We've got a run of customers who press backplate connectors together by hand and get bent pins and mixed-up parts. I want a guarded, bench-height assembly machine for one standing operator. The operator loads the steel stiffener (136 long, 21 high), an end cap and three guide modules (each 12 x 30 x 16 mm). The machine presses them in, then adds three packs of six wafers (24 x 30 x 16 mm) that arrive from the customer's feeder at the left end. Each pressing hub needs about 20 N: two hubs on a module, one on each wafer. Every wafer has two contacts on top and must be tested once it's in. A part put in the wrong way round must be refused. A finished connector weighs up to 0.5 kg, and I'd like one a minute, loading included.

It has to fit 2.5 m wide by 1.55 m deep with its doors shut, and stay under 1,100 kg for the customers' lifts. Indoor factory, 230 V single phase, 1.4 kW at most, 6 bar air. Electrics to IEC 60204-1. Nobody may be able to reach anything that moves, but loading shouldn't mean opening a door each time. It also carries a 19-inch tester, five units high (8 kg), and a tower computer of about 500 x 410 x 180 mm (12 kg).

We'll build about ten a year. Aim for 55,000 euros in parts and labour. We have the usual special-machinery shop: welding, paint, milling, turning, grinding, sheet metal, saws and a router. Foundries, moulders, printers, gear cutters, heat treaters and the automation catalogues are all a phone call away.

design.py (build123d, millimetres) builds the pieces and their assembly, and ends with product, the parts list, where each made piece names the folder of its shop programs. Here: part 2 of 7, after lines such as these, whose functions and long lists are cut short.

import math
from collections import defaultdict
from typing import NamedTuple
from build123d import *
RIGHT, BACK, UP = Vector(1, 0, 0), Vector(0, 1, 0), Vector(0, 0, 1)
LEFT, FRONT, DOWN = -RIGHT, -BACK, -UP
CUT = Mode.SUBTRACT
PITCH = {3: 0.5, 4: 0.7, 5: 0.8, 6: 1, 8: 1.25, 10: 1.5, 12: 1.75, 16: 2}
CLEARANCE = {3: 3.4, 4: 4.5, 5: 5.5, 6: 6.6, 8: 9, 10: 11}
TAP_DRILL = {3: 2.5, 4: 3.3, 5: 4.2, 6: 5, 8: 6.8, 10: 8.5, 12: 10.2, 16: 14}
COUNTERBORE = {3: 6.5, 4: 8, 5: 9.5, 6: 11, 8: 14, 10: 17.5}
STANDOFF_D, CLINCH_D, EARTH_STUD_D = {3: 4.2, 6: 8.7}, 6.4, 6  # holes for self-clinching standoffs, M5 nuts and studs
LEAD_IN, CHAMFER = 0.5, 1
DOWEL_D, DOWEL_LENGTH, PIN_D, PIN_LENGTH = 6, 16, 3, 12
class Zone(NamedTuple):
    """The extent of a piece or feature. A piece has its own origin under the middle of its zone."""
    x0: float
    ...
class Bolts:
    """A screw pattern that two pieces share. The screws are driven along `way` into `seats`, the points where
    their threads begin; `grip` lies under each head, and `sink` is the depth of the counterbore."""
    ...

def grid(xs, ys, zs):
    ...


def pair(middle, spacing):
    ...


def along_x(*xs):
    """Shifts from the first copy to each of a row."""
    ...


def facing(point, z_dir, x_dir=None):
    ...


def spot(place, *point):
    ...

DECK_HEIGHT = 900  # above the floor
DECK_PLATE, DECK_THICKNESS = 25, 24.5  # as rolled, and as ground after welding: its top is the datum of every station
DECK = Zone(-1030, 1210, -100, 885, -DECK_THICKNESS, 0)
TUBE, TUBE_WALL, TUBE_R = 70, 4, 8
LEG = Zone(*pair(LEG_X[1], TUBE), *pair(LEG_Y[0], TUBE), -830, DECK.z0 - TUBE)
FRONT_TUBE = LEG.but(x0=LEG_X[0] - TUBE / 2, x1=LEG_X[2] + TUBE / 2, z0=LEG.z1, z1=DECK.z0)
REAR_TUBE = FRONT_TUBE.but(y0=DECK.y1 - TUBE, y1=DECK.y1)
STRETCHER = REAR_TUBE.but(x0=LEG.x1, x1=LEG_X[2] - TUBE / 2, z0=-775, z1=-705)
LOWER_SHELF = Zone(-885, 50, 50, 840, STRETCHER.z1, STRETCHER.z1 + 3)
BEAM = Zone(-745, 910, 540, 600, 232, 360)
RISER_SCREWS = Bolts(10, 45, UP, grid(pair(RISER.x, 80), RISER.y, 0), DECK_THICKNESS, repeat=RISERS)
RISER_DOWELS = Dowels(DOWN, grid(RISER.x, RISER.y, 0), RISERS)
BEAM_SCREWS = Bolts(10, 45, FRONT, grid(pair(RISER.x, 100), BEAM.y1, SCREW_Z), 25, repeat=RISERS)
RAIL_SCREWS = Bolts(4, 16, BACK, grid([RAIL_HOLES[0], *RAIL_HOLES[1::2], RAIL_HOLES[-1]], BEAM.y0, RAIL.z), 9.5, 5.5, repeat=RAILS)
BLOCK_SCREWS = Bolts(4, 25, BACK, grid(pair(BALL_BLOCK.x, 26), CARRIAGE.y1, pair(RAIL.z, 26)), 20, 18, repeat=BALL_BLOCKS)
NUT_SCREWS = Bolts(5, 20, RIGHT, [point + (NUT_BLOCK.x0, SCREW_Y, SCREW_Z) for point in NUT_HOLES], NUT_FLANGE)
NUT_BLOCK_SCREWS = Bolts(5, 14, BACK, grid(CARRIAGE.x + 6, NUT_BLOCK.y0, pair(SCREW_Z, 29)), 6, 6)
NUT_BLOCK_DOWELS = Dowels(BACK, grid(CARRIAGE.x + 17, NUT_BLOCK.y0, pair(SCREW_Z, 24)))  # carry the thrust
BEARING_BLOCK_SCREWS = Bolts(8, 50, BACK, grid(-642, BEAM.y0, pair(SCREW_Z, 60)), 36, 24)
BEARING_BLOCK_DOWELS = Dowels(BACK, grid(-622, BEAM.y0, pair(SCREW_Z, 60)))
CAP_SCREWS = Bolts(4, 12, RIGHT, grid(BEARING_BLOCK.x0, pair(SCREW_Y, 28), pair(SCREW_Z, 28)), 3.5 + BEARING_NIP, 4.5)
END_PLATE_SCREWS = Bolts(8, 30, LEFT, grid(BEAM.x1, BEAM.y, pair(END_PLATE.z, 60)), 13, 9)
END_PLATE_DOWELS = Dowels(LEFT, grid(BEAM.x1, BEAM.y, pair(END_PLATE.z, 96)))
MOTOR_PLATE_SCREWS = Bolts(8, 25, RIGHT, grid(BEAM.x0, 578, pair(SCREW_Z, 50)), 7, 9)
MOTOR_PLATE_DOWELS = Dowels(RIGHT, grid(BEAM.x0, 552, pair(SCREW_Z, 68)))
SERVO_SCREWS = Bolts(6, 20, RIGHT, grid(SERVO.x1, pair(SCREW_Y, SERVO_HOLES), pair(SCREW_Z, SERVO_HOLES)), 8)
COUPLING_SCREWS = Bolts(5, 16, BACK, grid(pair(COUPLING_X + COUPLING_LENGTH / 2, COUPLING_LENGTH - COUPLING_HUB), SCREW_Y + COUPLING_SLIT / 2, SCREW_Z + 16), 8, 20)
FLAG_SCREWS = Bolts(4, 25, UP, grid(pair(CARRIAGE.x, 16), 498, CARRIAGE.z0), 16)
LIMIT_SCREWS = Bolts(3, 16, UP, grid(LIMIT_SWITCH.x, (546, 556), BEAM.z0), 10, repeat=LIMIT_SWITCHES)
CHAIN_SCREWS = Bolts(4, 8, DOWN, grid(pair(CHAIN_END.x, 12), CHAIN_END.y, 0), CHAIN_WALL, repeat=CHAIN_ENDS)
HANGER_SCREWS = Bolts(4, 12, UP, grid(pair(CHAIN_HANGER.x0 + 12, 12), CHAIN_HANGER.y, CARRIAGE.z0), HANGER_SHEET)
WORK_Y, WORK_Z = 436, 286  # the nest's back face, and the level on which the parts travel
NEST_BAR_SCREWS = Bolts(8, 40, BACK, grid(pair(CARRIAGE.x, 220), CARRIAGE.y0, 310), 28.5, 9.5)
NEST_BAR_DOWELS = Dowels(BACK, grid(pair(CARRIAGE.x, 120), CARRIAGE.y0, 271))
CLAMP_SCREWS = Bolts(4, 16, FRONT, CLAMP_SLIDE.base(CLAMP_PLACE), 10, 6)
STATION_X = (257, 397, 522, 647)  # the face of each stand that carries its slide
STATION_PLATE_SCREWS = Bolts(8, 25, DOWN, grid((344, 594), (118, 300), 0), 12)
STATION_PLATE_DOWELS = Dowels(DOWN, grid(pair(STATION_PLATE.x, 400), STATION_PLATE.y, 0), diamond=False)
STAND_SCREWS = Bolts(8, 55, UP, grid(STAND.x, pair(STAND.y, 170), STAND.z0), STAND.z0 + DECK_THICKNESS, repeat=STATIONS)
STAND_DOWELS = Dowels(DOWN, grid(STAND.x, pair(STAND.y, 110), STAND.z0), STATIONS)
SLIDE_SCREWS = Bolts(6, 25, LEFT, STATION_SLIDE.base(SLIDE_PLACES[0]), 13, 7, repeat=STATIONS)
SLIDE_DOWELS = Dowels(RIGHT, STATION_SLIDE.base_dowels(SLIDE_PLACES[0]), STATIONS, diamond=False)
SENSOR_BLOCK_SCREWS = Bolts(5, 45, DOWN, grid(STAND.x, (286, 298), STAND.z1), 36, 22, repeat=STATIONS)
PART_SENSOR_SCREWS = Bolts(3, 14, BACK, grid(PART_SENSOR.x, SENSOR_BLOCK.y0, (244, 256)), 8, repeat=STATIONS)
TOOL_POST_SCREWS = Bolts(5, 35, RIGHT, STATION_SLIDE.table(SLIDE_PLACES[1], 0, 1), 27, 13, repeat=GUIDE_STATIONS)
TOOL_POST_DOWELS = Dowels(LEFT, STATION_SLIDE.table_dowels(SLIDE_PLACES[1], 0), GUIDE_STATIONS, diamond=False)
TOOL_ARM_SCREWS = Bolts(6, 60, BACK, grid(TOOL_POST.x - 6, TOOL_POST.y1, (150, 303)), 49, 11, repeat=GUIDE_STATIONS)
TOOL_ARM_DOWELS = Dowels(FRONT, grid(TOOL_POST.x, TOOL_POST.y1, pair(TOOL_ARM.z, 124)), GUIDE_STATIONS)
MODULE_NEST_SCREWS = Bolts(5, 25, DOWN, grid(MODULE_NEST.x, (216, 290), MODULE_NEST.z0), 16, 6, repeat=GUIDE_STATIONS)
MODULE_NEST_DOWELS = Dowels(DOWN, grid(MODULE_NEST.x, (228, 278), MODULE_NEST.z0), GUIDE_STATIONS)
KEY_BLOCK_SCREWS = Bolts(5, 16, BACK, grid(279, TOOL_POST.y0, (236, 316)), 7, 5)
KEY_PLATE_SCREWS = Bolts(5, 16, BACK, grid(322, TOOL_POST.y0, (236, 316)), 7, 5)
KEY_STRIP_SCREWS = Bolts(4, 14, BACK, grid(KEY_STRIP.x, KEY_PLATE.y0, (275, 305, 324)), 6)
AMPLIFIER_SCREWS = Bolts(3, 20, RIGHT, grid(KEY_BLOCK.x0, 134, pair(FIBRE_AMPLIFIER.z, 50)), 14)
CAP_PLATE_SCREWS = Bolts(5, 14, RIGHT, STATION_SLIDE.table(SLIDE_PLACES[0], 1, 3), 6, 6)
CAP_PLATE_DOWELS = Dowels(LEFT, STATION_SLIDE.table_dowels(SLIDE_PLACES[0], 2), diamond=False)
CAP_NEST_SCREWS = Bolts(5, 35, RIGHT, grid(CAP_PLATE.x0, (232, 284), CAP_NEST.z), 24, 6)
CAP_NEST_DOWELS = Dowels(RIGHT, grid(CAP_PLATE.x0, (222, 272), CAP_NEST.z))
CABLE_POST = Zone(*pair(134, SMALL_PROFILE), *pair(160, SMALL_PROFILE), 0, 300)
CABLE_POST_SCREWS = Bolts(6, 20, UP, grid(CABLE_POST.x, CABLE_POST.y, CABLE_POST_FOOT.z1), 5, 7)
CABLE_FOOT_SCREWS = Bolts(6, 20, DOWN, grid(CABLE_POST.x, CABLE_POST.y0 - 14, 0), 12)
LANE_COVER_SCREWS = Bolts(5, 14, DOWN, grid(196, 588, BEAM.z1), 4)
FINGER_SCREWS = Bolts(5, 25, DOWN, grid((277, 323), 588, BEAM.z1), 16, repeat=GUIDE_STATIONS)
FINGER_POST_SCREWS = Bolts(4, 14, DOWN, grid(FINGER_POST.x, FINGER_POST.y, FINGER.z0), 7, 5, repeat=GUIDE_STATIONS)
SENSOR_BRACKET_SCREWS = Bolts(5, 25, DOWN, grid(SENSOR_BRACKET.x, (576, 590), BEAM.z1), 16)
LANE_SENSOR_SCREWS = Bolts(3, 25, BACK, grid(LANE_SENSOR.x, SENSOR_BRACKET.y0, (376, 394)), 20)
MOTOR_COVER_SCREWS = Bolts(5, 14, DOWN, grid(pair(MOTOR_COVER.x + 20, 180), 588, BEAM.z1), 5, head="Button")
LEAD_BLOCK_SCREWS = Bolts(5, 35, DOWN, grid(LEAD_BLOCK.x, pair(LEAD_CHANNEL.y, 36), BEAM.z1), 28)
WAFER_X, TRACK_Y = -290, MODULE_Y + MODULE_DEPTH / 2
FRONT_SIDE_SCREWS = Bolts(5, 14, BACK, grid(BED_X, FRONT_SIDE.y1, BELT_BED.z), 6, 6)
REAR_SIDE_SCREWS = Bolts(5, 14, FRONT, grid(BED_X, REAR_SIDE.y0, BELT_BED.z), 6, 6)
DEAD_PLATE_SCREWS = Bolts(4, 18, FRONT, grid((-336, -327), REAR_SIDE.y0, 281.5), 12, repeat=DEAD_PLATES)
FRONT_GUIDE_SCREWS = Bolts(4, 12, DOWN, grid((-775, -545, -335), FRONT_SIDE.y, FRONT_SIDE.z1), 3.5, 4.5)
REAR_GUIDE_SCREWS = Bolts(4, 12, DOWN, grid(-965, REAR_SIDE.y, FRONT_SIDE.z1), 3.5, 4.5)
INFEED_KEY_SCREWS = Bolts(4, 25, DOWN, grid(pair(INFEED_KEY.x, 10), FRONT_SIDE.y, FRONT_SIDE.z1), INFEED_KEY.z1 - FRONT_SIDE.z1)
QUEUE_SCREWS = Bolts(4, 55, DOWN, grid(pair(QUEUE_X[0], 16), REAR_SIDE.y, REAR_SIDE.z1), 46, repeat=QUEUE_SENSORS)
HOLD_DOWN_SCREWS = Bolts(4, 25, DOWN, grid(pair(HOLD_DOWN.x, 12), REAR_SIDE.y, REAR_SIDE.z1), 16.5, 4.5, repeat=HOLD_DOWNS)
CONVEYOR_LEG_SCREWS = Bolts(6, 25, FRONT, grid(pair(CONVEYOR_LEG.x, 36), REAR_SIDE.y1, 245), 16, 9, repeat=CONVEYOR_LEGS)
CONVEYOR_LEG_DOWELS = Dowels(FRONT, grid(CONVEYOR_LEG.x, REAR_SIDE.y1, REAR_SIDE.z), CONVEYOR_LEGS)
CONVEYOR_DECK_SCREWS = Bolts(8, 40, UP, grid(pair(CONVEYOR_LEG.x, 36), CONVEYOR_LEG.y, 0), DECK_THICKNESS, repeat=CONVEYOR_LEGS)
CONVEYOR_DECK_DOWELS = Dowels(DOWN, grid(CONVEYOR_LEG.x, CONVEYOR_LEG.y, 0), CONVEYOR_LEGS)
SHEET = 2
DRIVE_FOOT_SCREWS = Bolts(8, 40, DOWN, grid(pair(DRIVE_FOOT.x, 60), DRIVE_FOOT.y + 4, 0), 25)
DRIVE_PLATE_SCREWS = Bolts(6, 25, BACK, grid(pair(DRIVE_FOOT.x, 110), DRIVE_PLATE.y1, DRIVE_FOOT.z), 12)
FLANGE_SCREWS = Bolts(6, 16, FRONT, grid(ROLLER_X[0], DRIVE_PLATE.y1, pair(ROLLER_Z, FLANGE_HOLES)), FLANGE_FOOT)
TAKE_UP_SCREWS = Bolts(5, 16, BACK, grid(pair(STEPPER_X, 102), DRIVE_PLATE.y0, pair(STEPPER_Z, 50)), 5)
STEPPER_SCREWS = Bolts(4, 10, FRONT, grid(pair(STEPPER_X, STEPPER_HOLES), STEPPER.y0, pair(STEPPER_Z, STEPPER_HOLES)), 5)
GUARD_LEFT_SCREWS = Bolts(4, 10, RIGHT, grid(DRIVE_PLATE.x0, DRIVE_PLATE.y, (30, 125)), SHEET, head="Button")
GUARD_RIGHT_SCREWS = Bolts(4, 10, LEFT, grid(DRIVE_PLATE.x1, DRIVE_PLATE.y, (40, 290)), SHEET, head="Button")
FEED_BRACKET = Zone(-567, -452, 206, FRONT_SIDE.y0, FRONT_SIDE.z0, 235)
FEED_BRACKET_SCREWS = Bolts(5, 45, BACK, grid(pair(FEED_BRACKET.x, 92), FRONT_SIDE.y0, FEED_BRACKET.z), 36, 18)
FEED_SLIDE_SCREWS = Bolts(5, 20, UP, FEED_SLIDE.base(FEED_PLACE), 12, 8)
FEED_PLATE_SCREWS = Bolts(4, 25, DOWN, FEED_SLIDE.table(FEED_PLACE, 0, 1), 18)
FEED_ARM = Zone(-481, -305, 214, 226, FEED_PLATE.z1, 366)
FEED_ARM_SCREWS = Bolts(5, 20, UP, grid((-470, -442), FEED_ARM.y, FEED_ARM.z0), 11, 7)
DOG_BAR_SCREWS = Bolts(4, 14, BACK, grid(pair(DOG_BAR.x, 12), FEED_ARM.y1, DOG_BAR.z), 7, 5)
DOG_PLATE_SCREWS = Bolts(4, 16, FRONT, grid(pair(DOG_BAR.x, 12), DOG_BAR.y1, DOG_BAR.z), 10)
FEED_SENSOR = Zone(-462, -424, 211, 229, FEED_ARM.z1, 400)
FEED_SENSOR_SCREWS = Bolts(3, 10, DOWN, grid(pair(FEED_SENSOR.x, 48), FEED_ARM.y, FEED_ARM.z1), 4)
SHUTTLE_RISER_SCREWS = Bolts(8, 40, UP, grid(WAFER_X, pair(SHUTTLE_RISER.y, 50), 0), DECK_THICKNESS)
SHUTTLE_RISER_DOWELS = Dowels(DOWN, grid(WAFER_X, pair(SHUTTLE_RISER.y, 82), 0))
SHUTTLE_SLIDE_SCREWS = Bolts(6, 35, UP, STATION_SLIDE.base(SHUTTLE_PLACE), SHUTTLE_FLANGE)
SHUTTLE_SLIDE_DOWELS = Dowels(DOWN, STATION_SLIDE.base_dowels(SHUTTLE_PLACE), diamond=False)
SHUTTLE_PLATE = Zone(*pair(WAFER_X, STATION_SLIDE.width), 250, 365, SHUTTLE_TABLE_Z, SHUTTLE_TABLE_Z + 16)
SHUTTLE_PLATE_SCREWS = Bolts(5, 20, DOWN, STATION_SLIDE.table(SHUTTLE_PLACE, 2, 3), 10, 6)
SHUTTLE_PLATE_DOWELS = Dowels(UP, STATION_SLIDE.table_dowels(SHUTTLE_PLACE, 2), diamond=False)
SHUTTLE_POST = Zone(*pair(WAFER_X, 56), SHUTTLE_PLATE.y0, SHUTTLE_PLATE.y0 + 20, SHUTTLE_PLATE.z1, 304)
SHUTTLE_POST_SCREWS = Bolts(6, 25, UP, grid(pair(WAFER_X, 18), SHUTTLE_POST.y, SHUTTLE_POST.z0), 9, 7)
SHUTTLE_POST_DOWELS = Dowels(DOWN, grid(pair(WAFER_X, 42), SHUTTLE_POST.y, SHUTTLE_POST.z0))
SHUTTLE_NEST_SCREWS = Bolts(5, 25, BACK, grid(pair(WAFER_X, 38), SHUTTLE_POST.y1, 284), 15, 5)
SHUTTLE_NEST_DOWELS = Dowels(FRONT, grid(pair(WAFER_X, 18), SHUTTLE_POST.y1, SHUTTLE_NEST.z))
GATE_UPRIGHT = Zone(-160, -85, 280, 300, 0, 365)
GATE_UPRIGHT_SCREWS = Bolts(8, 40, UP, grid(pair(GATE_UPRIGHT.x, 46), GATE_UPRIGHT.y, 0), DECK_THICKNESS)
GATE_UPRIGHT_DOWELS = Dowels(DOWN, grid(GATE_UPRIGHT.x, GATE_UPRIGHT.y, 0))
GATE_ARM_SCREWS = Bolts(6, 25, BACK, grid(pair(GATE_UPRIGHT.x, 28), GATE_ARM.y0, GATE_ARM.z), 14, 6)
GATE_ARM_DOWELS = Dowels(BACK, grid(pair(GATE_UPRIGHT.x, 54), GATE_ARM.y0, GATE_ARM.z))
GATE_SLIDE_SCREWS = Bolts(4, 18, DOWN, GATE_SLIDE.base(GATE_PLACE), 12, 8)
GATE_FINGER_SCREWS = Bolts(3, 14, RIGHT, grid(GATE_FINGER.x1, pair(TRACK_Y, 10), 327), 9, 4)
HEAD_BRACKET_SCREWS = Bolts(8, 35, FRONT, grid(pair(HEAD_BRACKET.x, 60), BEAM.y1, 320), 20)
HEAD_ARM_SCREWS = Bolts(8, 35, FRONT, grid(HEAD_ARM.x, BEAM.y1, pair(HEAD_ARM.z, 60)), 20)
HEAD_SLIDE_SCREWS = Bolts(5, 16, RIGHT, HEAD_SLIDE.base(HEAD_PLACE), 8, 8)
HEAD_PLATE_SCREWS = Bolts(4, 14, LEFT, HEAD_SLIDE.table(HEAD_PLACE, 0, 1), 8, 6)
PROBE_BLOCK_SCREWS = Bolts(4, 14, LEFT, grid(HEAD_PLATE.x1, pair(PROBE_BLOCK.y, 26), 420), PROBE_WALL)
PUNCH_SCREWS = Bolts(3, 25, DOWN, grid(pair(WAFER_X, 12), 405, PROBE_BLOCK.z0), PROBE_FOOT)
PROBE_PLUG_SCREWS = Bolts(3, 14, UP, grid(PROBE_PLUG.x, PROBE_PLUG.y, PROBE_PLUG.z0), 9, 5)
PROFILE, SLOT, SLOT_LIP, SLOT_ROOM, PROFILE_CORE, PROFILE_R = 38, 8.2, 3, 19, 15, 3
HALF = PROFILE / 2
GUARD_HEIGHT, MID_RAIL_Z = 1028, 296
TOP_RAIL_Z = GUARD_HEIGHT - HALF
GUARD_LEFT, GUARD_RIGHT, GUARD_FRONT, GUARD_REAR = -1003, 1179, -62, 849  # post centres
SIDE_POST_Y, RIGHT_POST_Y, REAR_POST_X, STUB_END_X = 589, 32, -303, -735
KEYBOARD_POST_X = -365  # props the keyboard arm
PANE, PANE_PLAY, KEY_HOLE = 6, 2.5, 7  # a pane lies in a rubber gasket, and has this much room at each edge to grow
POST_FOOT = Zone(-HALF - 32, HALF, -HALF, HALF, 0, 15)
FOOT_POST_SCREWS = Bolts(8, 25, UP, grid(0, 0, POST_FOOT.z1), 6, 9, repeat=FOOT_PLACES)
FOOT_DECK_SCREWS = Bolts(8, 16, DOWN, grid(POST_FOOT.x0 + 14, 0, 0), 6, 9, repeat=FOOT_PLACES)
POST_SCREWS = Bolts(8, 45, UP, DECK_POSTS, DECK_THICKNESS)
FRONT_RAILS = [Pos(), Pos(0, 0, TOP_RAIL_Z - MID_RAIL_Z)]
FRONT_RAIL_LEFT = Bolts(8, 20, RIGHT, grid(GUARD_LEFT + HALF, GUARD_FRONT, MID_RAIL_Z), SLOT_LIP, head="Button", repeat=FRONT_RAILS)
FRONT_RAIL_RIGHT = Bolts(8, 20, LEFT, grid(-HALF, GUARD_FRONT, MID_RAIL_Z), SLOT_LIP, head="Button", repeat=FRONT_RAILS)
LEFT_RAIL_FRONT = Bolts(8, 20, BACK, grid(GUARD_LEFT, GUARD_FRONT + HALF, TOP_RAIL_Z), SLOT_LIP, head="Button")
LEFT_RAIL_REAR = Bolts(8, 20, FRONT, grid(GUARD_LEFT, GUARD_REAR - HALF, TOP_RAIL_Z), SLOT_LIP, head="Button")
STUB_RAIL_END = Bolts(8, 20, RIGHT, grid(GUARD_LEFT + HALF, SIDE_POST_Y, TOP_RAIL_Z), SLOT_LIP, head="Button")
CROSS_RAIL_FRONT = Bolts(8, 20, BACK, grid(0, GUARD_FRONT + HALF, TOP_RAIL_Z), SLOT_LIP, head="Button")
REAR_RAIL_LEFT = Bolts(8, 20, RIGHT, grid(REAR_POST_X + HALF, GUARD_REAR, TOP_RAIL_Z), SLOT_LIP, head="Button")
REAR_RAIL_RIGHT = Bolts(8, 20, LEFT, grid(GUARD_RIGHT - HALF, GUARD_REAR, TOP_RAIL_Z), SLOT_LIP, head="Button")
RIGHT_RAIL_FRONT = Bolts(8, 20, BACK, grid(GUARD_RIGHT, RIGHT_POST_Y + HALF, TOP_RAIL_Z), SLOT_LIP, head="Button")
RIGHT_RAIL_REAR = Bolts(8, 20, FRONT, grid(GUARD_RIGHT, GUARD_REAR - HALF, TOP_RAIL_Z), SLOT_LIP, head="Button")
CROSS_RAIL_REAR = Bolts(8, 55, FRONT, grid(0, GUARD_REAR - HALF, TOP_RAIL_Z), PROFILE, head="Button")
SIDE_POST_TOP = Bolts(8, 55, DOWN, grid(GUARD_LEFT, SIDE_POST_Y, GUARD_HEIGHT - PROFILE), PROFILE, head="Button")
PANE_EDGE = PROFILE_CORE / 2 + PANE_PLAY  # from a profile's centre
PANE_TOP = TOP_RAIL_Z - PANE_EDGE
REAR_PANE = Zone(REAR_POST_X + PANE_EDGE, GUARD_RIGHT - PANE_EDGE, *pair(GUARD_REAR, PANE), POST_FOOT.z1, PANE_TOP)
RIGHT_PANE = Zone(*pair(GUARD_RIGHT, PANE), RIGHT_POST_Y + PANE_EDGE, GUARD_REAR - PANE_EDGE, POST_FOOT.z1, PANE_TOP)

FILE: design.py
# Slotted blocks on the deck hold the lower edges of the rear and right panes
PANE_BLOCK = Zone(*pair(0, 40), -22, 11, 0, 30)
PANE_SLOT = Zone(PANE_BLOCK.x0, PANE_BLOCK.x1, *pair(0, PANE + 0.5), POST_FOOT.z1, PANE_BLOCK.z1)
PANE_BLOCKS = [*(Pos(x, GUARD_REAR) for x in pair(REAR_PANE.x, 390)), Pos(GUARD_RIGHT, RIGHT_PANE.y) * Rot(Z=-90)]
PANE_BLOCK_SCREWS = Bolts(6, 35, DOWN, grid(pair(0, 22), PANE_BLOCK.y0 + 9, 0), 23, 7, repeat=PANE_BLOCKS)
LEFT_PANE = Zone(*pair(GUARD_LEFT, PANE), GUARD_FRONT + PANE_EDGE, SIDE_POST_Y - PANE_EDGE, 0, PANE_TOP)
INFEED_WINDOW = LEFT_PANE.but(y0=TRACK_Y - 22, y1=TRACK_Y + 22, z0=WORK_Z + 1, z1=WORK_Z + 24)
CORNER_PANE = LEFT_PANE.but(y0=SIDE_POST_Y + PANE_EDGE, y1=GUARD_REAR - PANE_EDGE)
WING_PANE = Zone(GUARD_LEFT + HALF, -795, SIDE_POST_Y - HALF - PANE, SIDE_POST_Y - HALF, 380, GUARD_HEIGHT - 4)
WING_SCREWS = Bolts(5, 14, BACK, grid(pair(WING_PANE.x, 130), WING_PANE.y1, TOP_RAIL_Z), PANE, head="Button")
WING_BLOCK = Zone(WING_PANE.x0, WING_PANE.x0 + 25, WING_PANE.y1, SIDE_POST_Y + 11, 390, 422)  # holds the pane's lower corner
WING_BLOCK_SCREWS = Bolts(5, 25, LEFT, grid(WING_BLOCK.x0, SIDE_POST_Y, WING_BLOCK.z + 7), 16, 9)
WING_CORNER_SCREWS = Bolts(5, 14, BACK, grid(WING_BLOCK.x + 2, WING_PANE.y1, WING_BLOCK.z - 7), PANE, head="Button")
# Closes the guard behind the computer, from the corner post to the rear post
BACK_PANE = Zone(GUARD_LEFT - HALF, REAR_POST_X + HALF, GUARD_REAR + HALF, GUARD_REAR + HALF + PANE, 3, GUARD_HEIGHT)
PANE_WASHER = (5.3, 15, 1.2)
BACK_PANE_SCREWS = Bolts(5, 14, FRONT, grid((GUARD_LEFT, REAR_POST_X), BACK_PANE.y0, range(60, 1000, 300)), PANE + PANE_WASHER[2], head="Button")
KEYBOARD_LEAD_HOLE = Vector(-430, BACK_PANE.y1, 271)

# The door is a framed pane that shuts in front of the posts and rails, on two rubber stops
DOOR_STOP = (10, 3)
DOOR_Y, DOOR_STILE_X, DOOR_FOOT = GUARD_FRONT - PROFILE - DOOR_STOP[1], (GUARD_LEFT, -30), MID_RAIL_Z - HALF
DOOR = Zone(*DOOR_STILE_X, *pair(DOOR_Y, PANE), MID_RAIL_Z, TOP_RAIL_Z).grown(-PANE_EDGE, 0, -PANE_EDGE)
DOOR_STOPS = grid(DOOR_STILE_X[1] - PROFILE, DOOR_Y + HALF, (DOOR.z0, DOOR.z1))
HINGE_AXIS = Vector(GUARD_LEFT - HALF - 8, (GUARD_FRONT + DOOR_Y) / 2, 400)
DOOR_SHUT, DOOR_WIDE = 90, -90  # from where it stands, square to the front
DOOR_OPEN = Pos(HINGE_AXIS) * Rot(Z=-DOOR_SHUT) * Pos(-HINGE_AXIS)
DOOR_RAILS = [DOOR_OPEN * shift for shift in FRONT_RAILS]
DOOR_RAIL_LEFT = Bolts(8, 20, RIGHT, grid(DOOR_STILE_X[0] + HALF, DOOR_Y, MID_RAIL_Z), SLOT_LIP, head="Button", repeat=DOOR_RAILS)
DOOR_RAIL_RIGHT = Bolts(8, 20, LEFT, grid(DOOR_STILE_X[1] - HALF, DOOR_Y, MID_RAIL_Z), SLOT_LIP, head="Button", repeat=DOOR_RAILS)
HINGE_LEAF = Zone(HINGE_AXIS.X, GUARD_LEFT - HALF, HINGE_AXIS.Y + 10, GUARD_FRONT + 15, HINGE_AXIS.Z, HINGE_AXIS.Z + 60)
DOOR_LEAF = HINGE_LEAF.but(y0=DOOR_Y - 15, y1=HINGE_AXIS.Y - 10)
HINGES = [Pos(), Pos(0, 0, 445)]
HINGE_POST_SCREWS = Bolts(5, 14, RIGHT, grid(HINGE_LEAF.x1, GUARD_FRONT, pair(HINGE_LEAF.z, 36)), 5, 3, head="Button", repeat=HINGES)
DOOR_LEAVES = [DOOR_OPEN * shift for shift in HINGES]
HINGE_DOOR_SCREWS = Bolts(5, 14, RIGHT, grid(DOOR_LEAF.x1, DOOR_Y, pair(DOOR_LEAF.z, 36)), 5, 3, head="Button", repeat=DOOR_LEAVES)
DOOR_HANDLE = Zone(*pair(DOOR_STILE_X[1], 22), DOOR_Y - HALF - 48, DOOR_Y - HALF, *pair(520, 150))
HANDLE_SCREWS = Bolts(5, 20, BACK, grid(DOOR_HANDLE.x, DOOR_HANDLE.y1, pair(DOOR_HANDLE.z, 132)), 12, 36, repeat=[DOOR_OPEN])
DOOR_CATCH = Zone(-HALF - 12, -HALF, GUARD_FRONT - HALF, GUARD_FRONT + 13, 614, 682)
CATCH_SCREWS = Bolts(5, 14, RIGHT, grid(-HALF, GUARD_FRONT, pair(DOOR_CATCH.z, 46)), 6, 6)
STRIKE_PLATE = Zone(*pair(DOOR_STILE_X[1], 20), DOOR_Y + HALF, DOOR_CATCH.y0 - 0.5, *pair(DOOR_CATCH.z, 100))
STRIKE_SCREWS = Bolts(5, 12, FRONT, grid(STRIKE_PLATE.x, STRIKE_PLATE.y0, pair(STRIKE_PLATE.z, 84)), STRIKE_PLATE.size[1], head="Button", repeat=[DOOR_OPEN])
INTERLOCK = Zone(-74, -HALF, GUARD_FRONT - 8, GUARD_FRONT + 26, 923, 985)
INTERLOCK_SCREWS = Bolts(5, 45, RIGHT, grid(-HALF, GUARD_FRONT, pair(INTERLOCK.z, 46)), 36, 19)
DOOR_KEY = Zone(*pair(DOOR_STILE_X[1], 16), DOOR_Y + HALF, INTERLOCK.y0 - 3, *pair(INTERLOCK.z, 54))  # stays 3 off the switch
DOOR_KEY_SCREWS = Bolts(5, 14, FRONT, grid(DOOR_KEY.x, DOOR_KEY.y0, pair(DOOR_KEY.z, 38)), 5.5, 5.5, repeat=[DOOR_OPEN])

CURTAIN_Y = (GUARD_FRONT + RIGHT_POST_Y) / 2
CURTAIN = Zone(28, 66, *pair(CURTAIN_Y, 38), 120, 920)
CURTAIN_CAP = 18
CURTAINS = [Pos(), Pos(GUARD_RIGHT, 2 * CURTAIN_Y) * Rot(Z=180)]  # the receiver, at the right
CURTAIN_ENDS = [bar * end for bar in CURTAINS for end in (Pos(0, 2 * CURTAIN_Y, 2 * CURTAIN.z) * Rot(X=180), Pos())]
CURTAIN_BRACKET = Zone(HALF, 60, GUARD_FRONT - 10, CURTAIN_Y + 10, CURTAIN.z1 + CURTAIN_CAP, 976)
CURTAIN_BRACKETS = [bar * end for bar in CURTAINS for end in (Pos(0, 2 * CURTAIN_BRACKET.y, 2 * CURTAIN.z) * Rot(X=180), Pos())]
BRACKET_SHEET = 3
CURTAIN_POST_SCREWS = Bolts(5, 12, LEFT, grid(HALF, GUARD_FRONT, pair(CURTAIN.z, 888)), BRACKET_SHEET, repeat=CURTAINS)
CURTAIN_CAP_SCREWS = Bolts(5, 12, DOWN, grid(CURTAIN.x, CURTAIN_Y, CURTAIN_BRACKET.z0), BRACKET_SHEET, repeat=CURTAIN_ENDS)
# Closes the gap under the curtain: between the bars its upstand ends 4 below the window, and its left end turns in behind the front post
DECK_STRIP = Zone(14, GUARD_RIGHT - HALF - 8, GUARD_FRONT + HALF + 1, 23, 0, CURTAIN.z0 + 6)
STRIP_WALL_Y, STRIP_END_Z, STRIP_UPSTAND = CURTAIN.y1 + 1, 94, 22  # the ends pass under the curtain's brackets and leads
STRIP_SPAN = (CURTAIN.x1 + 4, GUARD_RIGHT - CURTAIN.x1 - 4)
DECK_STRIP_SCREWS = Bolts(5, 12, DOWN, grid(range(100, 1100, 330), 17, 0), SHEET)
SIGN = Zone(813, 1133, REAR_PANE.y0 - 1.5, REAR_PANE.y0, 722, 948)
SIDE_SIGN = Zone(CORNER_PANE.x0 - SIGN.size[1], CORNER_PANE.x0, 612, 698, 579, 782)
SIGN_SCREWS = Bolts(4, 16, BACK, grid(pair(SIGN.x, 290), REAR_PANE.y1, pair(SIGN.z, 196)), REAR_PANE.y1 - SIGN.y0, head="Button")

# ---------------------------------------------------------------- Computer, tester and display
COMPUTER = Zone(-858, -355, 640, 820, 503, 913)
COMPUTER_BEZEL = 41
COMPUTER_SHELF = COMPUTER.but(x1=KEYBOARD_POST_X + HALF, z0=486, z1=498)
STAND_POSTS = grid((COMPUTER_SHELF.x0 + HALF, COMPUTER_SHELF.x1 - HALF), (659, 790), 0)
STAND_POST_SCREWS = Bolts(8, 45, UP, STAND_POSTS, DECK_THICKNESS)
SHELF_SCREWS = Bolts(8, 30, DOWN, [post + UP * COMPUTER_SHELF.z0 for post in STAND_POSTS], 12, head="Button")
COMPUTER_SCREWS = Bolts(5, 20, UP, grid(pair(COMPUTER.x, 360), COMPUTER.y, COMPUTER_SHELF.z1), 12)
STAND_PANE = COMPUTER_SHELF.but(y0=COMPUTER.y0 - 4, y1=COMPUTER.y0, z0=56, z1=COMPUTER_SHELF.z0 - 2)  # keeps the cables behind it off the axis
STAND_PANE_SCREWS = Bolts(5, 12, BACK, grid(STAND_POSTS[0].X, COMPUTER.y0, (100, 465)) + grid(STAND_POSTS[2].X, COMPUTER.y0, (100, 215)), STAND_PANE.size[1], head="Button")
KEYBOARD_ARM = Zone(*pair(KEYBOARD_POST_X, PROFILE), STAND_POSTS[3].Y + HALF, 1090, *pair(240, PROFILE))
KEYBOARD_ARM_SCREWS = Bolts(8, 55, BACK, grid(KEYBOARD_ARM.x, KEYBOARD_ARM.y0, KEYBOARD_ARM.z), PROFILE, head="Button")
KEYBOARD_POST_TOP = Bolts(8, 55, DOWN, grid(KEYBOARD_POST_X, GUARD_REAR, KEYBOARD_ARM.z0), PROFILE, head="Button")
KEYBOARD_TRAY = Zone(-665, -170, 895, 1135, KEYBOARD_ARM.z1, KEYBOARD_ARM.z1 + 5)
TRAY_SCREWS = Bolts(5, 14, DOWN, grid(KEYBOARD_ARM.x, (908, 934), KEYBOARD_TRAY.z0), 5, head="Button")
KEYBOARD = Zone(*pair(KEYBOARD_TRAY.x, 460), 955, 1120, KEYBOARD_TRAY.z1, KEYBOARD_TRAY.z1 + 14)
KEYBOARD_SCREWS = Bolts(4, 12, UP, grid(pair(KEYBOARD.x, 400), KEYBOARD.y, KEYBOARD.z0), 5)

TESTER = Zone(-47, 390, 622, 780, 436, 658)  # 19 in rack unit, 5 U
TESTER_POSTS = grid((-123, 447), 649, 0)
TESTER_POST_HEIGHT = 697
TESTER_POST_SCREWS = Bolts(8, 45, UP, TESTER_POSTS, DECK_THICKNESS)
LEFT_EAR = Zone(-152, TESTER.x0, TESTER_POSTS[0].Y - HALF - BRACKET_SHEET, 700, 592, 656)
RIGHT_EAR = LEFT_EAR.but(x0=TESTER.x1, x1=476)
LEFT_EAR_SCREWS = Bolts(5, 12, RIGHT, grid(TESTER.x0, (650, 686), LEFT_EAR.z), BRACKET_SHEET)
RIGHT_EAR_SCREWS = Bolts(5, 12, LEFT, grid(TESTER.x1, (650, 686), LEFT_EAR.z), BRACKET_SHEET)
EAR_POST_SCREWS = Bolts(5, 12, BACK, [post + Vector(0, -HALF, LEFT_EAR.z) for post in TESTER_POSTS], BRACKET_SHEET)
TEST_ADAPTER = Zone(209, 279, TESTER.y0 - 18, TESTER.y0, 470, 631)
TEST_ADAPTERS = along_x(TEST_ADAPTER.x0, 291)
TEST_PLUG = Vector(262, TEST_ADAPTER.y0, 512)
DATA_PLUG = Zone(-72, TESTER.x0, 630, 646, 458, 508)

POLE_TUBE = 76
POLE = Zone(*pair(562, POLE_TUBE), *pair(678, POLE_TUBE), 12, 779)
POLE_FOOT = POLE.grown(32, 32).but(z0=0, z1=POLE.z0)
POLE_HEAD = POLE.grown(27, 27).but(z0=POLE.z1, z1=POLE.z1 + 8)
POLE_BLOCK = Zone(POLE.x0 - 12, POLE.x0, *pair(POLE.y, 40), 638, 670)
POLE_BLOCK_SCREWS = Bolts(4, 16, RIGHT, grid(POLE.x0, POLE.y, POLE_BLOCK.z), POLE_BLOCK.size[0], head="Button")
POLE_STRIP = POLE_BLOCK.but(y0=POLE_BLOCK.y1, y1=POLE_BLOCK.y1 + 10, z0=POLE.z0, z1=756)
POLE_PLUG, POLE_PLUG_HOLE = Vector(POLE.x0, POLE.y, 558), 25
POLE_SCREWS = Bolts(10, 35, UP, grid(pair(POLE.x, 112), pair(POLE.y, 112), 0), DECK_THICKNESS)
DISPLAY_BOX = Zone(406, 716, 572, 770, POLE_HEAD.z1, 1035)
DISPLAY_BOX_SCREWS = Bolts(6, 20, UP, grid(pair(POLE.x, 108), pair(POLE.y, 108), DISPLAY_BOX.z0 + SHEET), 10)
LIP = 20  # return flange that takes a lid's screws
DISPLAY_LID = DISPLAY_BOX.but(y0=DISPLAY_BOX.y0 - SHEET, y1=DISPLAY_BOX.y0)
DISPLAY_LID_SCREWS = Bolts(5, 10, BACK, grid(pair(DISPLAY_BOX.x, 286), DISPLAY_BOX.y0, pair(DISPLAY_BOX.z, 168)), SHEET)
DISPLAY = Zone(*pair(DISPLAY_BOX.x, 270), DISPLAY_LID.y0 - 8, DISPLAY_LID.y0, *pair(DISPLAY_BOX.z, 150))
DISPLAY_CASE = DISPLAY.grown(-16, 0, -16).but(y0=DISPLAY.y1, y1=DISPLAY.y1 + 45)
DISPLAY_WINDOW = Zone(*pair(DISPLAY.x, 212), DISPLAY.y0, DISPLAY.y0 + 2, *pair(DISPLAY.z, 50))
DISPLAY_SCREWS = Bolts(3, 6, FRONT, grid(pair(DISPLAY.x, 254), DISPLAY.y1, DISPLAY.z), SHEET)
STEM_FLANGE_D, STEM_FLANGE, STEM_D, STEM_BORE, STEM_HEIGHT, STEM_BLEND = 128, 10, 40, 25, 110, 20
STEM_PLACE = Pos(POLE.x + 4, POLE.y, DISPLAY_BOX.z1)
STEM_SCREWS = Bolts(5, 16, DOWN, grid(POLE.x + 4, pair(POLE.y, 104), DISPLAY_BOX.z1), STEM_FLANGE)
BEACON_D, BEACON_BASE, BEACON_LENS = 60, 45, 70
BEACON_PLACE, BEACON_SET_SCREW = STEM_PLACE * Pos(0, 0, STEM_HEIGHT), Vector(0, STEM_D / 2 + 8, -10)

# ---------------------------------------------------------------- Stop console
CONSOLE = Zone(-796, -686, -215, DECK.y0, -55, 108)
CONSOLE_SLOPE = 28
CONSOLE_TOP = facing((CONSOLE.x, CONSOLE.y1, CONSOLE.z1), UP.rotate(Axis.X, CONSOLE_SLOPE))  # under the cover's rear edge
CONSOLE_RUN = CONSOLE.size[1] / math.cos(math.radians(CONSOLE_SLOPE))
CONSOLE_LIP = 20
CONSOLE_SIDE = CONSOLE.but(x1=CONSOLE.x0 + SHEET)
CONSOLE_GLAND, GLAND_HOLE = Vector(CONSOLE.x, CONSOLE.y1 - 30, CONSOLE.z0), 16.5  # M16 gland
LUG_Y = (-16, -108)  # down the slope
CONSOLE_LUG = Zone(*pair(0, CONSOLE.size[0] - 2 * SHEET), -6, 6, -6, 0)
BUTTON_PLACE, BUTTON_HOLE = CONSOLE_TOP * Pos(0, -60, SHEET), 30.5
CONSOLE_BAR = CONSOLE.grown(-SHEET).but(y0=CONSOLE.y1 - SHEET - 6, y1=CONSOLE.y1 - SHEET, z0=-DECK_PLATE, z1=0)  # leads a blow into the sides
CONSOLE_SCREWS = Bolts(6, 20, BACK, grid(pair(CONSOLE.x, 60), DECK.y0, DECK.z), DECK.y0 - CONSOLE_BAR.y0)
COVER_SCREWS = Bolts(5, 8, DOWN, grid(pair(0, 80), LUG_Y, 0), SHEET, head="Button", repeat=[CONSOLE_TOP])
COVER_LIP_SCREWS = Bolts(5, 8, DOWN, grid(pair(CONSOLE.x, 80), CONSOLE.y0 - 12, CONSOLE.z0 + SHEET), SHEET, head="Button")
START_BOX = Zone(1010, 1130, -55, 0, *pair(DECK.z, 74))  # reset and cycle start
START_GLAND = Vector(START_BOX.x, START_BOX.y, START_BOX.z0 - 20)
START_BOX_SCREWS = Bolts(4, 16, BACK, grid(pair(START_BOX.x, 104), 0, DECK.z), 8, 47)
# Two more emergency stops, beside the start box and below the keyboard
STOP_BOX = START_BOX.but(x0=925, x1=999)
STOP_BOXES = [Pos(), Pos(STOP_BOX.x + CONSOLE.x, DECK.y1) * Rot(Z=180)]
STOP_KNOB, STOP_GLAND = facing((STOP_BOX.x, STOP_BOX.y0, STOP_BOX.z), FRONT), Vector(STOP_BOX.x, STOP_BOX.y, START_GLAND.Z)
STOP_BOX_SCREWS = Bolts(4, 16, BACK, grid(pair(STOP_BOX.x, 58), 0, DECK.z), 8, 47, repeat=STOP_BOXES)
BULKHEAD = Zone(-198, -158, 45, 75, 0, 90)
BULKHEAD_SOCKETS = grid(BULKHEAD.x0, BULKHEAD.y, (44, 70))
BULKHEAD_SHEET = 4
BULKHEAD_SCREWS = Bolts(5, 12, DOWN, grid(BULKHEAD.x1 - 10, pair(BULKHEAD.y, 16), 0), BULKHEAD_SHEET)

# ---------------------------------------------------------------- Under the deck and behind it
JUNCTION_BOX = Zone(LEG.x1, 328, -36, 70, -320, LEG.z1 - 1)
JUNCTION_LID = JUNCTION_BOX.but(y0=JUNCTION_BOX.y0 - SHEET, y1=JUNCTION_BOX.y0)
JUNCTION_SCREWS = Bolts(4, 8, LEFT, grid(LEG.x1, pair(LEG.y, 30), pair(JUNCTION_BOX.z, 170)), SHEET)
JUNCTION_LID_SCREWS = Bolts(5, 8, BACK, grid(pair(JUNCTION_BOX.x, 174), JUNCTION_BOX.y0, pair(JUNCTION_BOX.z, 188)), SHEET, head="Button")
JUNCTION_ENTRY = Vector(JUNCTION_BOX.x, JUNCTION_BOX.y1, -140)
BOARD_SIZE, BOARD_THICKNESS, BOARD_HOLES, BOARD_STANDOFF = (130, 70), 1.6, (120, 60), 10
INPUT_SOCKETS = [(x, y) for x in range(-45, 46, 18) for y in (24, 3)]
OUTPUT_SOCKET = (0, -26)
BOARD_PLACE = facing((JUNCTION_BOX.x, JUNCTION_BOX.y1 - BOARD_STANDOFF, -240), FRONT)
BOARD_SCREWS = Bolts(3, 10, BACK, [spot(BOARD_PLACE, *p) for p in grid(pair(0, BOARD_HOLES[0]), pair(0, BOARD_HOLES[1]), 0)], BOARD_THICKNESS)
RECEIVER = Zone(-110, 50, *pair(250, 100), *pair(-240, 100))
RECEIVER_BOSS = 18
RECEIVER_SCREWS = Bolts(4, 8, FRONT, grid(pair(LEG.x + 3, 30), LEG.y1, pair(RECEIVER.z, 40)), 4)

THIN_SHEET = 1.5
HOOD = Zone(-850, -338, 120, 620, LOWER_SHELF.z1, -330)
HOOD_SCREWS = Bolts(5, 8, DOWN, grid(pair(HOOD.x, HOOD.size[0] + 20), pair(HOOD.y, 400), HOOD.z0), THIN_SHEET, head="Button")
HOOD_END = HOOD.grown(-THIN_SHEET).but(y1=HOOD.y0 + THIN_SHEET, z1=HOOD.z1 - THIN_SHEET)
HOOD_ENTRY = Vector(HOOD.x, HOOD.y1, -420)
HOOD_HATCH = Zone(-842, -742, 170, 365, HOOD.z1, HOOD.z1 + THIN_SHEET)
HATCH_SCREWS = Bolts(5, 8, DOWN, grid(HOOD_HATCH.x - 25, pair(HOOD_HATCH.y, 170), HOOD.z1), THIN_SHEET, head="Button")
TRANSFORMER = Zone(*pair(HOOD.x, 180), 400, 550, HOOD.z0, HOOD.z0 + 170)
TRANSFORMER_SCREWS = Bolts(5, 10, DOWN, grid(pair(TRANSFORMER.x, 150), pair(TRANSFORMER.y, 130), HOOD.z0), 3)
SCRAP_BIN = Zone(-312, 40, 250, 730, LOWER_SHELF.z1, LOWER_SHELF.z1 + 200)  # for the connectors that the display calls bad

# The manifold's stations from left to right
VALVES = ("inlet", "escapement", "vacuum", "feed", "shuttle", "gate", "slide 1", "slide 2", "slide 3", "slide 4", "clamp", "head")
REGULATED = ("feed", "shuttle", "slide 1", "slide 2", "slide 3", "slide 4")
VALVE_PITCH, PORT_Z = 22, (9, 21)
MANIFOLD = Zone(-691, -355, 690, 768, 0, 30)
VALVE_X = {name: MANIFOLD.x + VALVE_PITCH * (k - (len(VALVES) - 1) / 2) for k, name in enumerate(VALVES)}
PORT_Y = MANIFOLD.y0 - 8
MANIFOLD_INLET = Vector(MANIFOLD.x0 + 18, MANIFOLD.y0 + 18, MANIFOLD.z1)

MANIFOLD_SCREWS = Bolts(5, 20, DOWN, grid(pair(MANIFOLD.x, MANIFOLD.size[0] - 14), MANIFOLD.y, 0), 12, 18)
# Pilot check valves keep jaw and head where they are when the air goes
CHECK_VALVE = Zone(*pair(VALVE_X["clamp"], 18), PORT_Y - 34, PORT_Y, 0, MANIFOLD.z1)
CHECK_VALVES = along_x(VALVE_X["clamp"], VALVE_X["head"])
CHECK_VALVE_SCREWS = Bolts(3, 14, DOWN, grid(CHECK_VALVE.x, pair(CHECK_VALVE.y, 20), 0), 8, 22, repeat=CHECK_VALVES)
# Hangs on the deck's rear edge, where it is set and locked from outside the guard
AIR_UNIT = Zone(-955, -865, DECK.y1 + 4, DECK.y1 + 54, -115, -70)
AIR_IN, AIR_OUT = grid((AIR_UNIT.x1 + 16, AIR_UNIT.x0 - 16), AIR_UNIT.y, AIR_UNIT.z)
DUMP_COILS = AIR_UNIT.grown(0, -13).but(x0=AIR_UNIT.x0 + 4, x1=AIR_UNIT.x - 4, z0=AIR_UNIT.z0 - 30, z1=AIR_UNIT.z0)
AIR_UNIT_SCREWS = Bolts(5, 12, FRONT, grid(pair(AIR_UNIT.x, 60), DECK.y1, DECK.z), AIR_UNIT.y0 - DECK.y1)

CABINET = Zone(-160, 845, DECK.y1, DECK.y1 + 230, -770, 245)
CABINET_SCREWS = Bolts(8, 16, FRONT, grid((200, 780), DECK.y1, (REAR_TUBE.z, STRETCHER.z)), SHEET)
# The cover's rim is folded over the cabinet all round, on a foam seal
COVER_RIM, COVER_GAP, SEAL_SQUEEZE = 22, 2, 1
CABINET_COVER = CABINET.grown(COVER_GAP + THIN_SHEET, 0, COVER_GAP + THIN_SHEET).but(y0=CABINET.y1 - COVER_RIM, y1=CABINET.y1 + THIN_SHEET)
COVER_SEAL = CABINET_COVER.grown(-THIN_SHEET, 0, -THIN_SHEET).but(y1=CABINET_COVER.y0 + 12)
CABINET_COVER_SCREWS = Bolts(5, 8, FRONT, grid(pair(CABINET.x, CABINET.size[0] - 24), CABINET.y1, (-720, CABINET.z, 195)), THIN_SHEET, head="Button")
CABINET_ENTRIES = grid((-90, 0, 220, 400, 600), CABINET.y0 + SHEET, -160)
BACKPLATE = Zone(-125, 725, CABINET.y0 + 12, CABINET.y0 + 18, -650, -230)
BACKPLATE_SCREWS = Bolts(6, 12, FRONT, grid(pair(BACKPLATE.x, 826), BACKPLATE.y0, pair(BACKPLATE.z, 396)), BACKPLATE.size[1])
MAIN_SWITCH = Vector(CABINET.x1, 1020, 700 - DECK_HEIGHT)  # its height above the floor is to IEC 60204-1
MAINS_GLAND = Vector(CABINET.x1, 1020, -640)
# Earth points, each on bare metal
BACKPLATE_EARTH, CABINET_EARTH, COVER_EARTH = Vector(620, BACKPLATE.y1, -632), Vector(620, CABINET.y0 + SHEET, -680), Vector(620, CABINET.y1, -620)
HOOD_EARTH, DECK_EARTH = Vector(HOOD.x1 - THIN_SHEET, 420, -440), Vector(660, 780, DECK.z0)
LUG_LENGTH, LUG_THICKNESS = 18, 1.5
DECK_EARTH_SCREWS = Bolts(6, 12, UP, [DECK_EARTH], LUG_THICKNESS)
EAR, EAR_THICKNESS = 14, 4  # mounting lugs of the panel devices


def on_backplate(x, top, width, height, depth):
    zone = Zone(*pair(x, width), BACKPLATE.y1, BACKPLATE.y1 + depth, top - height, top)
    return zone, Bolts(4, 10, FRONT, grid(x, zone.y0, pair(zone.z, height + EAR)), EAR_THICKNESS, head="Button")


def beside(device, dx):
    width, depth, height = device.size
    return on_backplate(device.x + dx, device.z1, width, height, depth)


# Panel devices
SERVO_DRIVE, SERVO_DRIVE_SCREWS = on_backplate(-75, -270, 60, 170, 160)
STEPPER_DRIVE, STEPPER_DRIVE_SCREWS = on_backplate(10, -270, 34, 118, 76)
SAFETY_RELAY, SAFETY_RELAY_SCREWS = on_backplate(185, -270, 68, 100, 115)
CURTAIN_RELAY, CURTAIN_RELAY_SCREWS = beside(SAFETY_RELAY, 70)
CONTROLLER, CONTROLLER_SCREWS = on_backplate(500, -270, 320, 120, 110)
BRANCH_BREAKER, BRANCH_BREAKER_SCREWS = on_backplate(0, -520, 36, 85, 72)
FUSE_BLOCK, FUSE_BLOCK_SCREWS = on_backplate(195, -520, 50, 80, 70)
CONTACTOR, CONTACTOR_SCREWS = on_backplate(100, -520, 45, 80, 90)
SECOND_CONTACTOR, SECOND_CONTACTOR_SCREWS = beside(CONTACTOR, -54)
SUPPLY, SUPPLY_SCREWS = on_backplate(300, -490, 65, 125, 115)
TERMINALS, TERMINAL_SCREWS = on_backplate(480, -540, 180, 50, 50)
BREAKER, BREAKER_SCREWS = on_backplate(660, -520, 36, 85, 72)

# Blank legend plates on adhesive tape, and tie mounts for the leads
STATION_LABEL, SMALL_LABEL, LABEL_THICKNESS = (68, 24), (30, 15), 1.5
STATION_LABELS = [Pos(x, 36) for x in (244, 390, 515, 643)] + [Pos(-135, -25), facing((292, TESTER.y0, 452), FRONT)]
SMALL_LABELS = [facing(point, FRONT) for point in (
    (DISPLAY.x, DISPLAY_LID.y0, 996), (138, TESTER.y0, 626), (217, FRONT_TUBE.y0, -77), (-322, FEED_ARM.y0, 354),
    *grid(WAFER_X + 13, SHUTTLE_POST.y0, (217, SHUTTLE_PLATE.z)), *grid((-534, -488), FEED_BRACKET.y0, FEED_BRACKET.z))]
COMPUTER_LABEL = Zone(-652, -555, COMPUTER.y0 - LABEL_THICKNESS, COMPUTER.y0, 655, 711)
BUNDLE_Y, BUNDLE_Z = 60, 11
INTERLOCK_RUN, SLEEVE_RUN = Vector(-30, -35), Vector(CABLE_POST.x, CABLE_POST.y0 - 5)  # where the cables run upright
LEAD_RUNS = [Vector(x + 9, 22) for x in STATION_X]
INTERLOCK_TIES, SLEEVE_TIES = [INTERLOCK_RUN + UP * z for z in (850, 471, 100)], [SLEEVE_RUN + UP * z for z in (262, 197, 105)]
LEAD_TIES = [run + UP * 108 for run in LEAD_RUNS]
BEAM_TIE, GATE_TIE = Pos(738, 587, BEAM.z1), facing((GATE_UPRIGHT.x1, GATE_UPRIGHT.y, 230), RIGHT, UP)
TIE_MOUNTS = [*(Pos(x, BUNDLE_Y) for x in (190, 345, 470, 600)), BEAM_TIE, GATE_TIE]
SMALL_TIE_Z = 6
SMALL_TIE_MOUNTS = [facing((FEED_ARM.x0, FEED_ARM.y, 330), LEFT, UP), Pos(-389, FEED_ARM.y, FEED_ARM.z1), facing((-450, FEED_SENSOR.y0, 374), FRONT)]
TEST_RUN = Vector(0, 591, 396.5)  # the two tester cables, one above the other
TEST_TIE_X = (159, 114)
TEST_TIES = [facing(TEST_RUN + RIGHT * (x - 2), RIGHT) for x in TEST_TIE_X]


# ================================================================ Features; each works on the part being built
FROM_BASE = (Align.CENTER, Align.CENTER, Align.MIN)


def block(zone, mode=Mode.ADD):
    with Locations((zone.x, zone.y, zone.z)):
        Box(*zone.size, mode=mode)


def rod(points, way, d, length, mode=Mode.ADD):
    with Locations(*[facing(point, way) for point in (points if isinstance(points, list) else [points])]):
        Cylinder(d / 2, length, align=FROM_BASE, mode=mode)


def hole(points, way, d, depth):
    rod(points, way, d, depth, CUT)


def seat(point, way, d, depth):
    """A bore with a shoulder and a lead-in chamfer."""
    hole(point, way, d, depth)
    with Locations(facing(point, way)):
        Cone(d / 2 + LEAD_IN, d / 2, LEAD_IN, align=FROM_BASE, mode=CUT)


def sketch_of(plane, outline):
    """A sketch through corners (u, v) or (u, v, radius)."""
    with BuildSketch(plane) as sketch:
        corners = [corner[:2] for corner in outline]
        turning = sum(a[0] * b[1] - a[1] * b[0] for a, b in zip(corners, corners[1:] + corners[:1]))
        Polygon(*corners[::1 if turning > 0 else -1], align=None)
        for u, v, radius in (corner for corner in outline if len(corner) == 3 and corner[2]):
            fillet(sketch.vertices().sort_by_distance((u, v, 0))[0], radius)
    return sketch.sketch


def prism(plane, outline, length, mode=Mode.ADD):
    add(extrude(sketch_of(plane, outline), length, dir=plane.z_dir, mode=Mode.PRIVATE), mode=mode)


def shaped(zone, axis, outline, mode=Mode.ADD):
    """An outline in the other two axes, extruded through the zone."""
    plane = {"x": Plane.YZ.offset(zone.x0), "y": Plane.XZ.offset(-zone.y1), "z": Plane.XY.offset(zone.z0)}[axis]
    prism(plane, outline, zone.size["xyz".index(axis)], mode)


def corners_of(zone, axis, radius=0.0):
    u0, u1, v0, v1 = {"x": zone[2:], "y": zone[:2] + zone[4:], "z": zone[:4]}[axis]
    return [(u0, v0, radius), (u1, v0, radius), (u1, v1, radius), (u0, v1, radius)]


def rounded(zone, axis, radius, mode=Mode.ADD):
    shaped(zone, axis, corners_of(zone, axis, radius), mode)


def bevelled(zone, axis, c):
    (u0, v0, _), _, (u1, v1, _), _ = corners_of(zone, axis)
    shaped(zone, axis, [(u0 + c, v0), (u1 - c, v0), (u1, v0 + c), (u1, v1 - c), (u1 - c, v1), (u0 + c, v1), (u0, v1 - c), (u0, v0 + c)])


def turned(outline, mode=Mode.ADD):
    """An outline of (radius, z), revolved about z."""
    add(revolve(sketch_of(Plane.XZ, outline), Axis.Z, mode=Mode.PRIVATE), mode=mode)


def hexagon(plane, across_flats, length):
    r = across_flats / math.sqrt(3)
    prism(plane, [(r * math.cos(k * math.pi / 3), r * math.sin(k * math.pi / 3)) for k in range(6)], length)


def seats_of(bolts, every):
    if every:
        return [place * Pos(0, 0, -bolts.grip) * Rot(X=180) for place in bolts.places]
    return [facing(point, bolts.way) for point in bolts.seats]


def thread_depth(bolts):
    return math.ceil(bolts.length - bolts.grip + 2 * PITCH[bolts.d])


def drilled(*patterns, every=False):
    """Clearance holes and counterbores; `every` takes all repeats of a pattern."""
    for bolts in patterns:
        with Locations(*seats_of(bolts, every)):
            hole((0, 0, 0), DOWN, CLEARANCE[bolts.d], bolts.grip)
            if bolts.sink:
                hole((0, 0, -bolts.grip), DOWN, COUNTERBORE[bolts.d] + (bolts.head == "Button"), bolts.sink)


def tapped(*patterns, through=0.0, every=False):
    """Threads through a wall, or blind with the tap drill running on beyond them."""
    for bolts in patterns:
        with Locations(*seats_of(bolts, every)):
            hole((0, 0, 0), UP, bolts.d, through or thread_depth(bolts))
            if not through:
                hole((0, 0, 0), UP, TAP_DRILL[bolts.d], thread_depth(bolts) + math.ceil(2 * PITCH[bolts.d]))


def clinched(*patterns, sheet=SHEET):
    """Holes for self-clinching nuts in a sheet."""
    for bolts in patterns:
        hole(bolts.seats, bolts.way, CLINCH_D, sheet)


def threaded(*patterns):
    """The mounting threads of a bought unit."""
    for bolts in patterns:
        hole(bolts.seats, bolts.way, bolts.d, thread_depth(bolts))


def dowelled(*patterns, through=0.0, every=False):
    """Reamed holes for dowels, blind or through a plate."""
    depth = through or DOWEL_LENGTH / 2 + 1
    for dowels in patterns:
        with Locations(*(dowels.places if every else dowels.places[:len(dowels.seats)])):
            hole(DOWN * depth, UP, DOWEL_D, 2 * depth)


def blind_thread(point, way, d, depth):
    hole(point, way, d, depth)
    hole(point, way, TAP_DRILL[d], depth + 2)


def tube(zone, axis):
    rounded(zone, axis, TUBE_R)
    rounded(zone.grown(*(-TUBE_WALL * (other != axis) for other in "xyz")), axis, TUBE_R - TUBE_WALL, CUT)


def folded(path, t, radius=None):
    """The section of a bent strip; the metal lies to the left of the path."""
    radius = radius or t
    points = [Vector(point) for point in path]
    ways = [(b - a).normalized() for a, b in zip(points, points[1:])]
    near, far = [], []
    for point, before, after in zip(points, ways[:1] + ways, ways + ways[-1:]):
        other = point + UP.cross(before + after) * (t / (1 + before.dot(after)))
        turn = round(before.cross(after).Z, 6)
        near.append((point.X, point.Y, turn and radius + t * (turn > 0)))
        far.append((other.X, other.Y, turn and radius + t * (turn < 0)))
    return near + far[::-1]


def pan(plane, outline, depth, t, walls, lips=None):
    """A folded pan with the outside of its floor on the plane. `walls` lists the edges of the outline that are
    bent up, and `lips` gives the return flange of an edge: inward, or outward if negative."""
    lips, bend, gap = lips or {}, 2 * t, 0.2
    points = [Vector(corner[:2]) for corner in outline]
    count = len(points)
    ways = [(points[(k + 1) % count] - points[k]).normalized() for k in range(count)]
    inset = [bend * (k in walls) for k in range(count)]
    floor = [points[k] + (ways[k] * inset[k - 1] - ways[k - 1] * inset[k]) / ways[k - 1].cross(ways[k]).Z for k in range(count)]
    prism(plane, [(point.X, point.Y) for point in floor], t)
    for k in walls:
        after = (k + 1) % count
        reliefs = [t * (j % count in walls) for j in (after, k - 1)]
        length = (floor[after] - floor[k]).length - sum(reliefs)
        across = Plane(plane.location * Plane(floor[after] - ways[k] * reliefs[0], x_dir=ways[k].cross(UP), z_dir=-ways[k]).location)
        lip = [(bend - lips[k], depth - t * (lips[k] < 0))] if k in lips else []
        prism(across, folded([(-t, 0), (bend, 0), (bend, lip[0][1] if lip else depth), *lip], t), length)
        # The wall runs on into each corner, where it is welded to its neighbour.
        ears = [(t + t * math.tan(math.radians(ways[k].get_angle(ways[j]) / 2)) - gap) * (j % count in walls) for j in (after, k - 1)]
        top = depth - (bend + t) * bool(lip)
        prism(across.offset(-ears[0]), [(t, bend + t), (bend, bend + t), (bend, top), (t, top)], length + sum(ears))


def front_pan(zone):
    """A box that opens to the front, with a lip on its right and left walls."""
    pan(Plane.XZ.offset(-zone.y1), corners_of(zone, "y"), zone.size[1], SHEET, range(4), {1: LIP, 3: LIP})


def profile_outline(size=PROFILE):
    """The T-slot section; the small profile is the same shape to scale."""
    half_slot = [(SLOT / 2, HALF), (SLOT / 2, HALF - SLOT_LIP), (SLOT_ROOM / 2, HALF - SLOT_LIP),
                 (SLOT_ROOM / 2, HALF - SLOT_LIP - 3.5), (4.5, PROFILE_CORE / 2)]
    side = [(HALF, HALF, PROFILE_R)] + [(u, v, 0) for u, v in half_slot] + [(-u, v, 0) for u, v in half_slot[::-1]]
    outline = []
    for _ in range(4):
        outline += [tuple(value * size / PROFILE for value in corner) for corner in side]
        side = [(-v, u, r) for u, v, r in side]
    return outline


def profile(length, ends, size=PROFILE, d=8):
    """A length of T-slot profile along z: plain (ends = 0), or tapped at the foot or at both ends."""
    prism(Plane.XY, profile_outline(size), length)
    hole((0, 0, 0), UP, TAP_DRILL[d], length)
    for z, way in ((0, UP), (length, DOWN))[:ends]:
        hole((0, 0, z), way, d, 3 * d)


def cross_hole(z, way, d=KEY_HOLE):
    hole(UP * z - way * HALF, way, d, PROFILE)
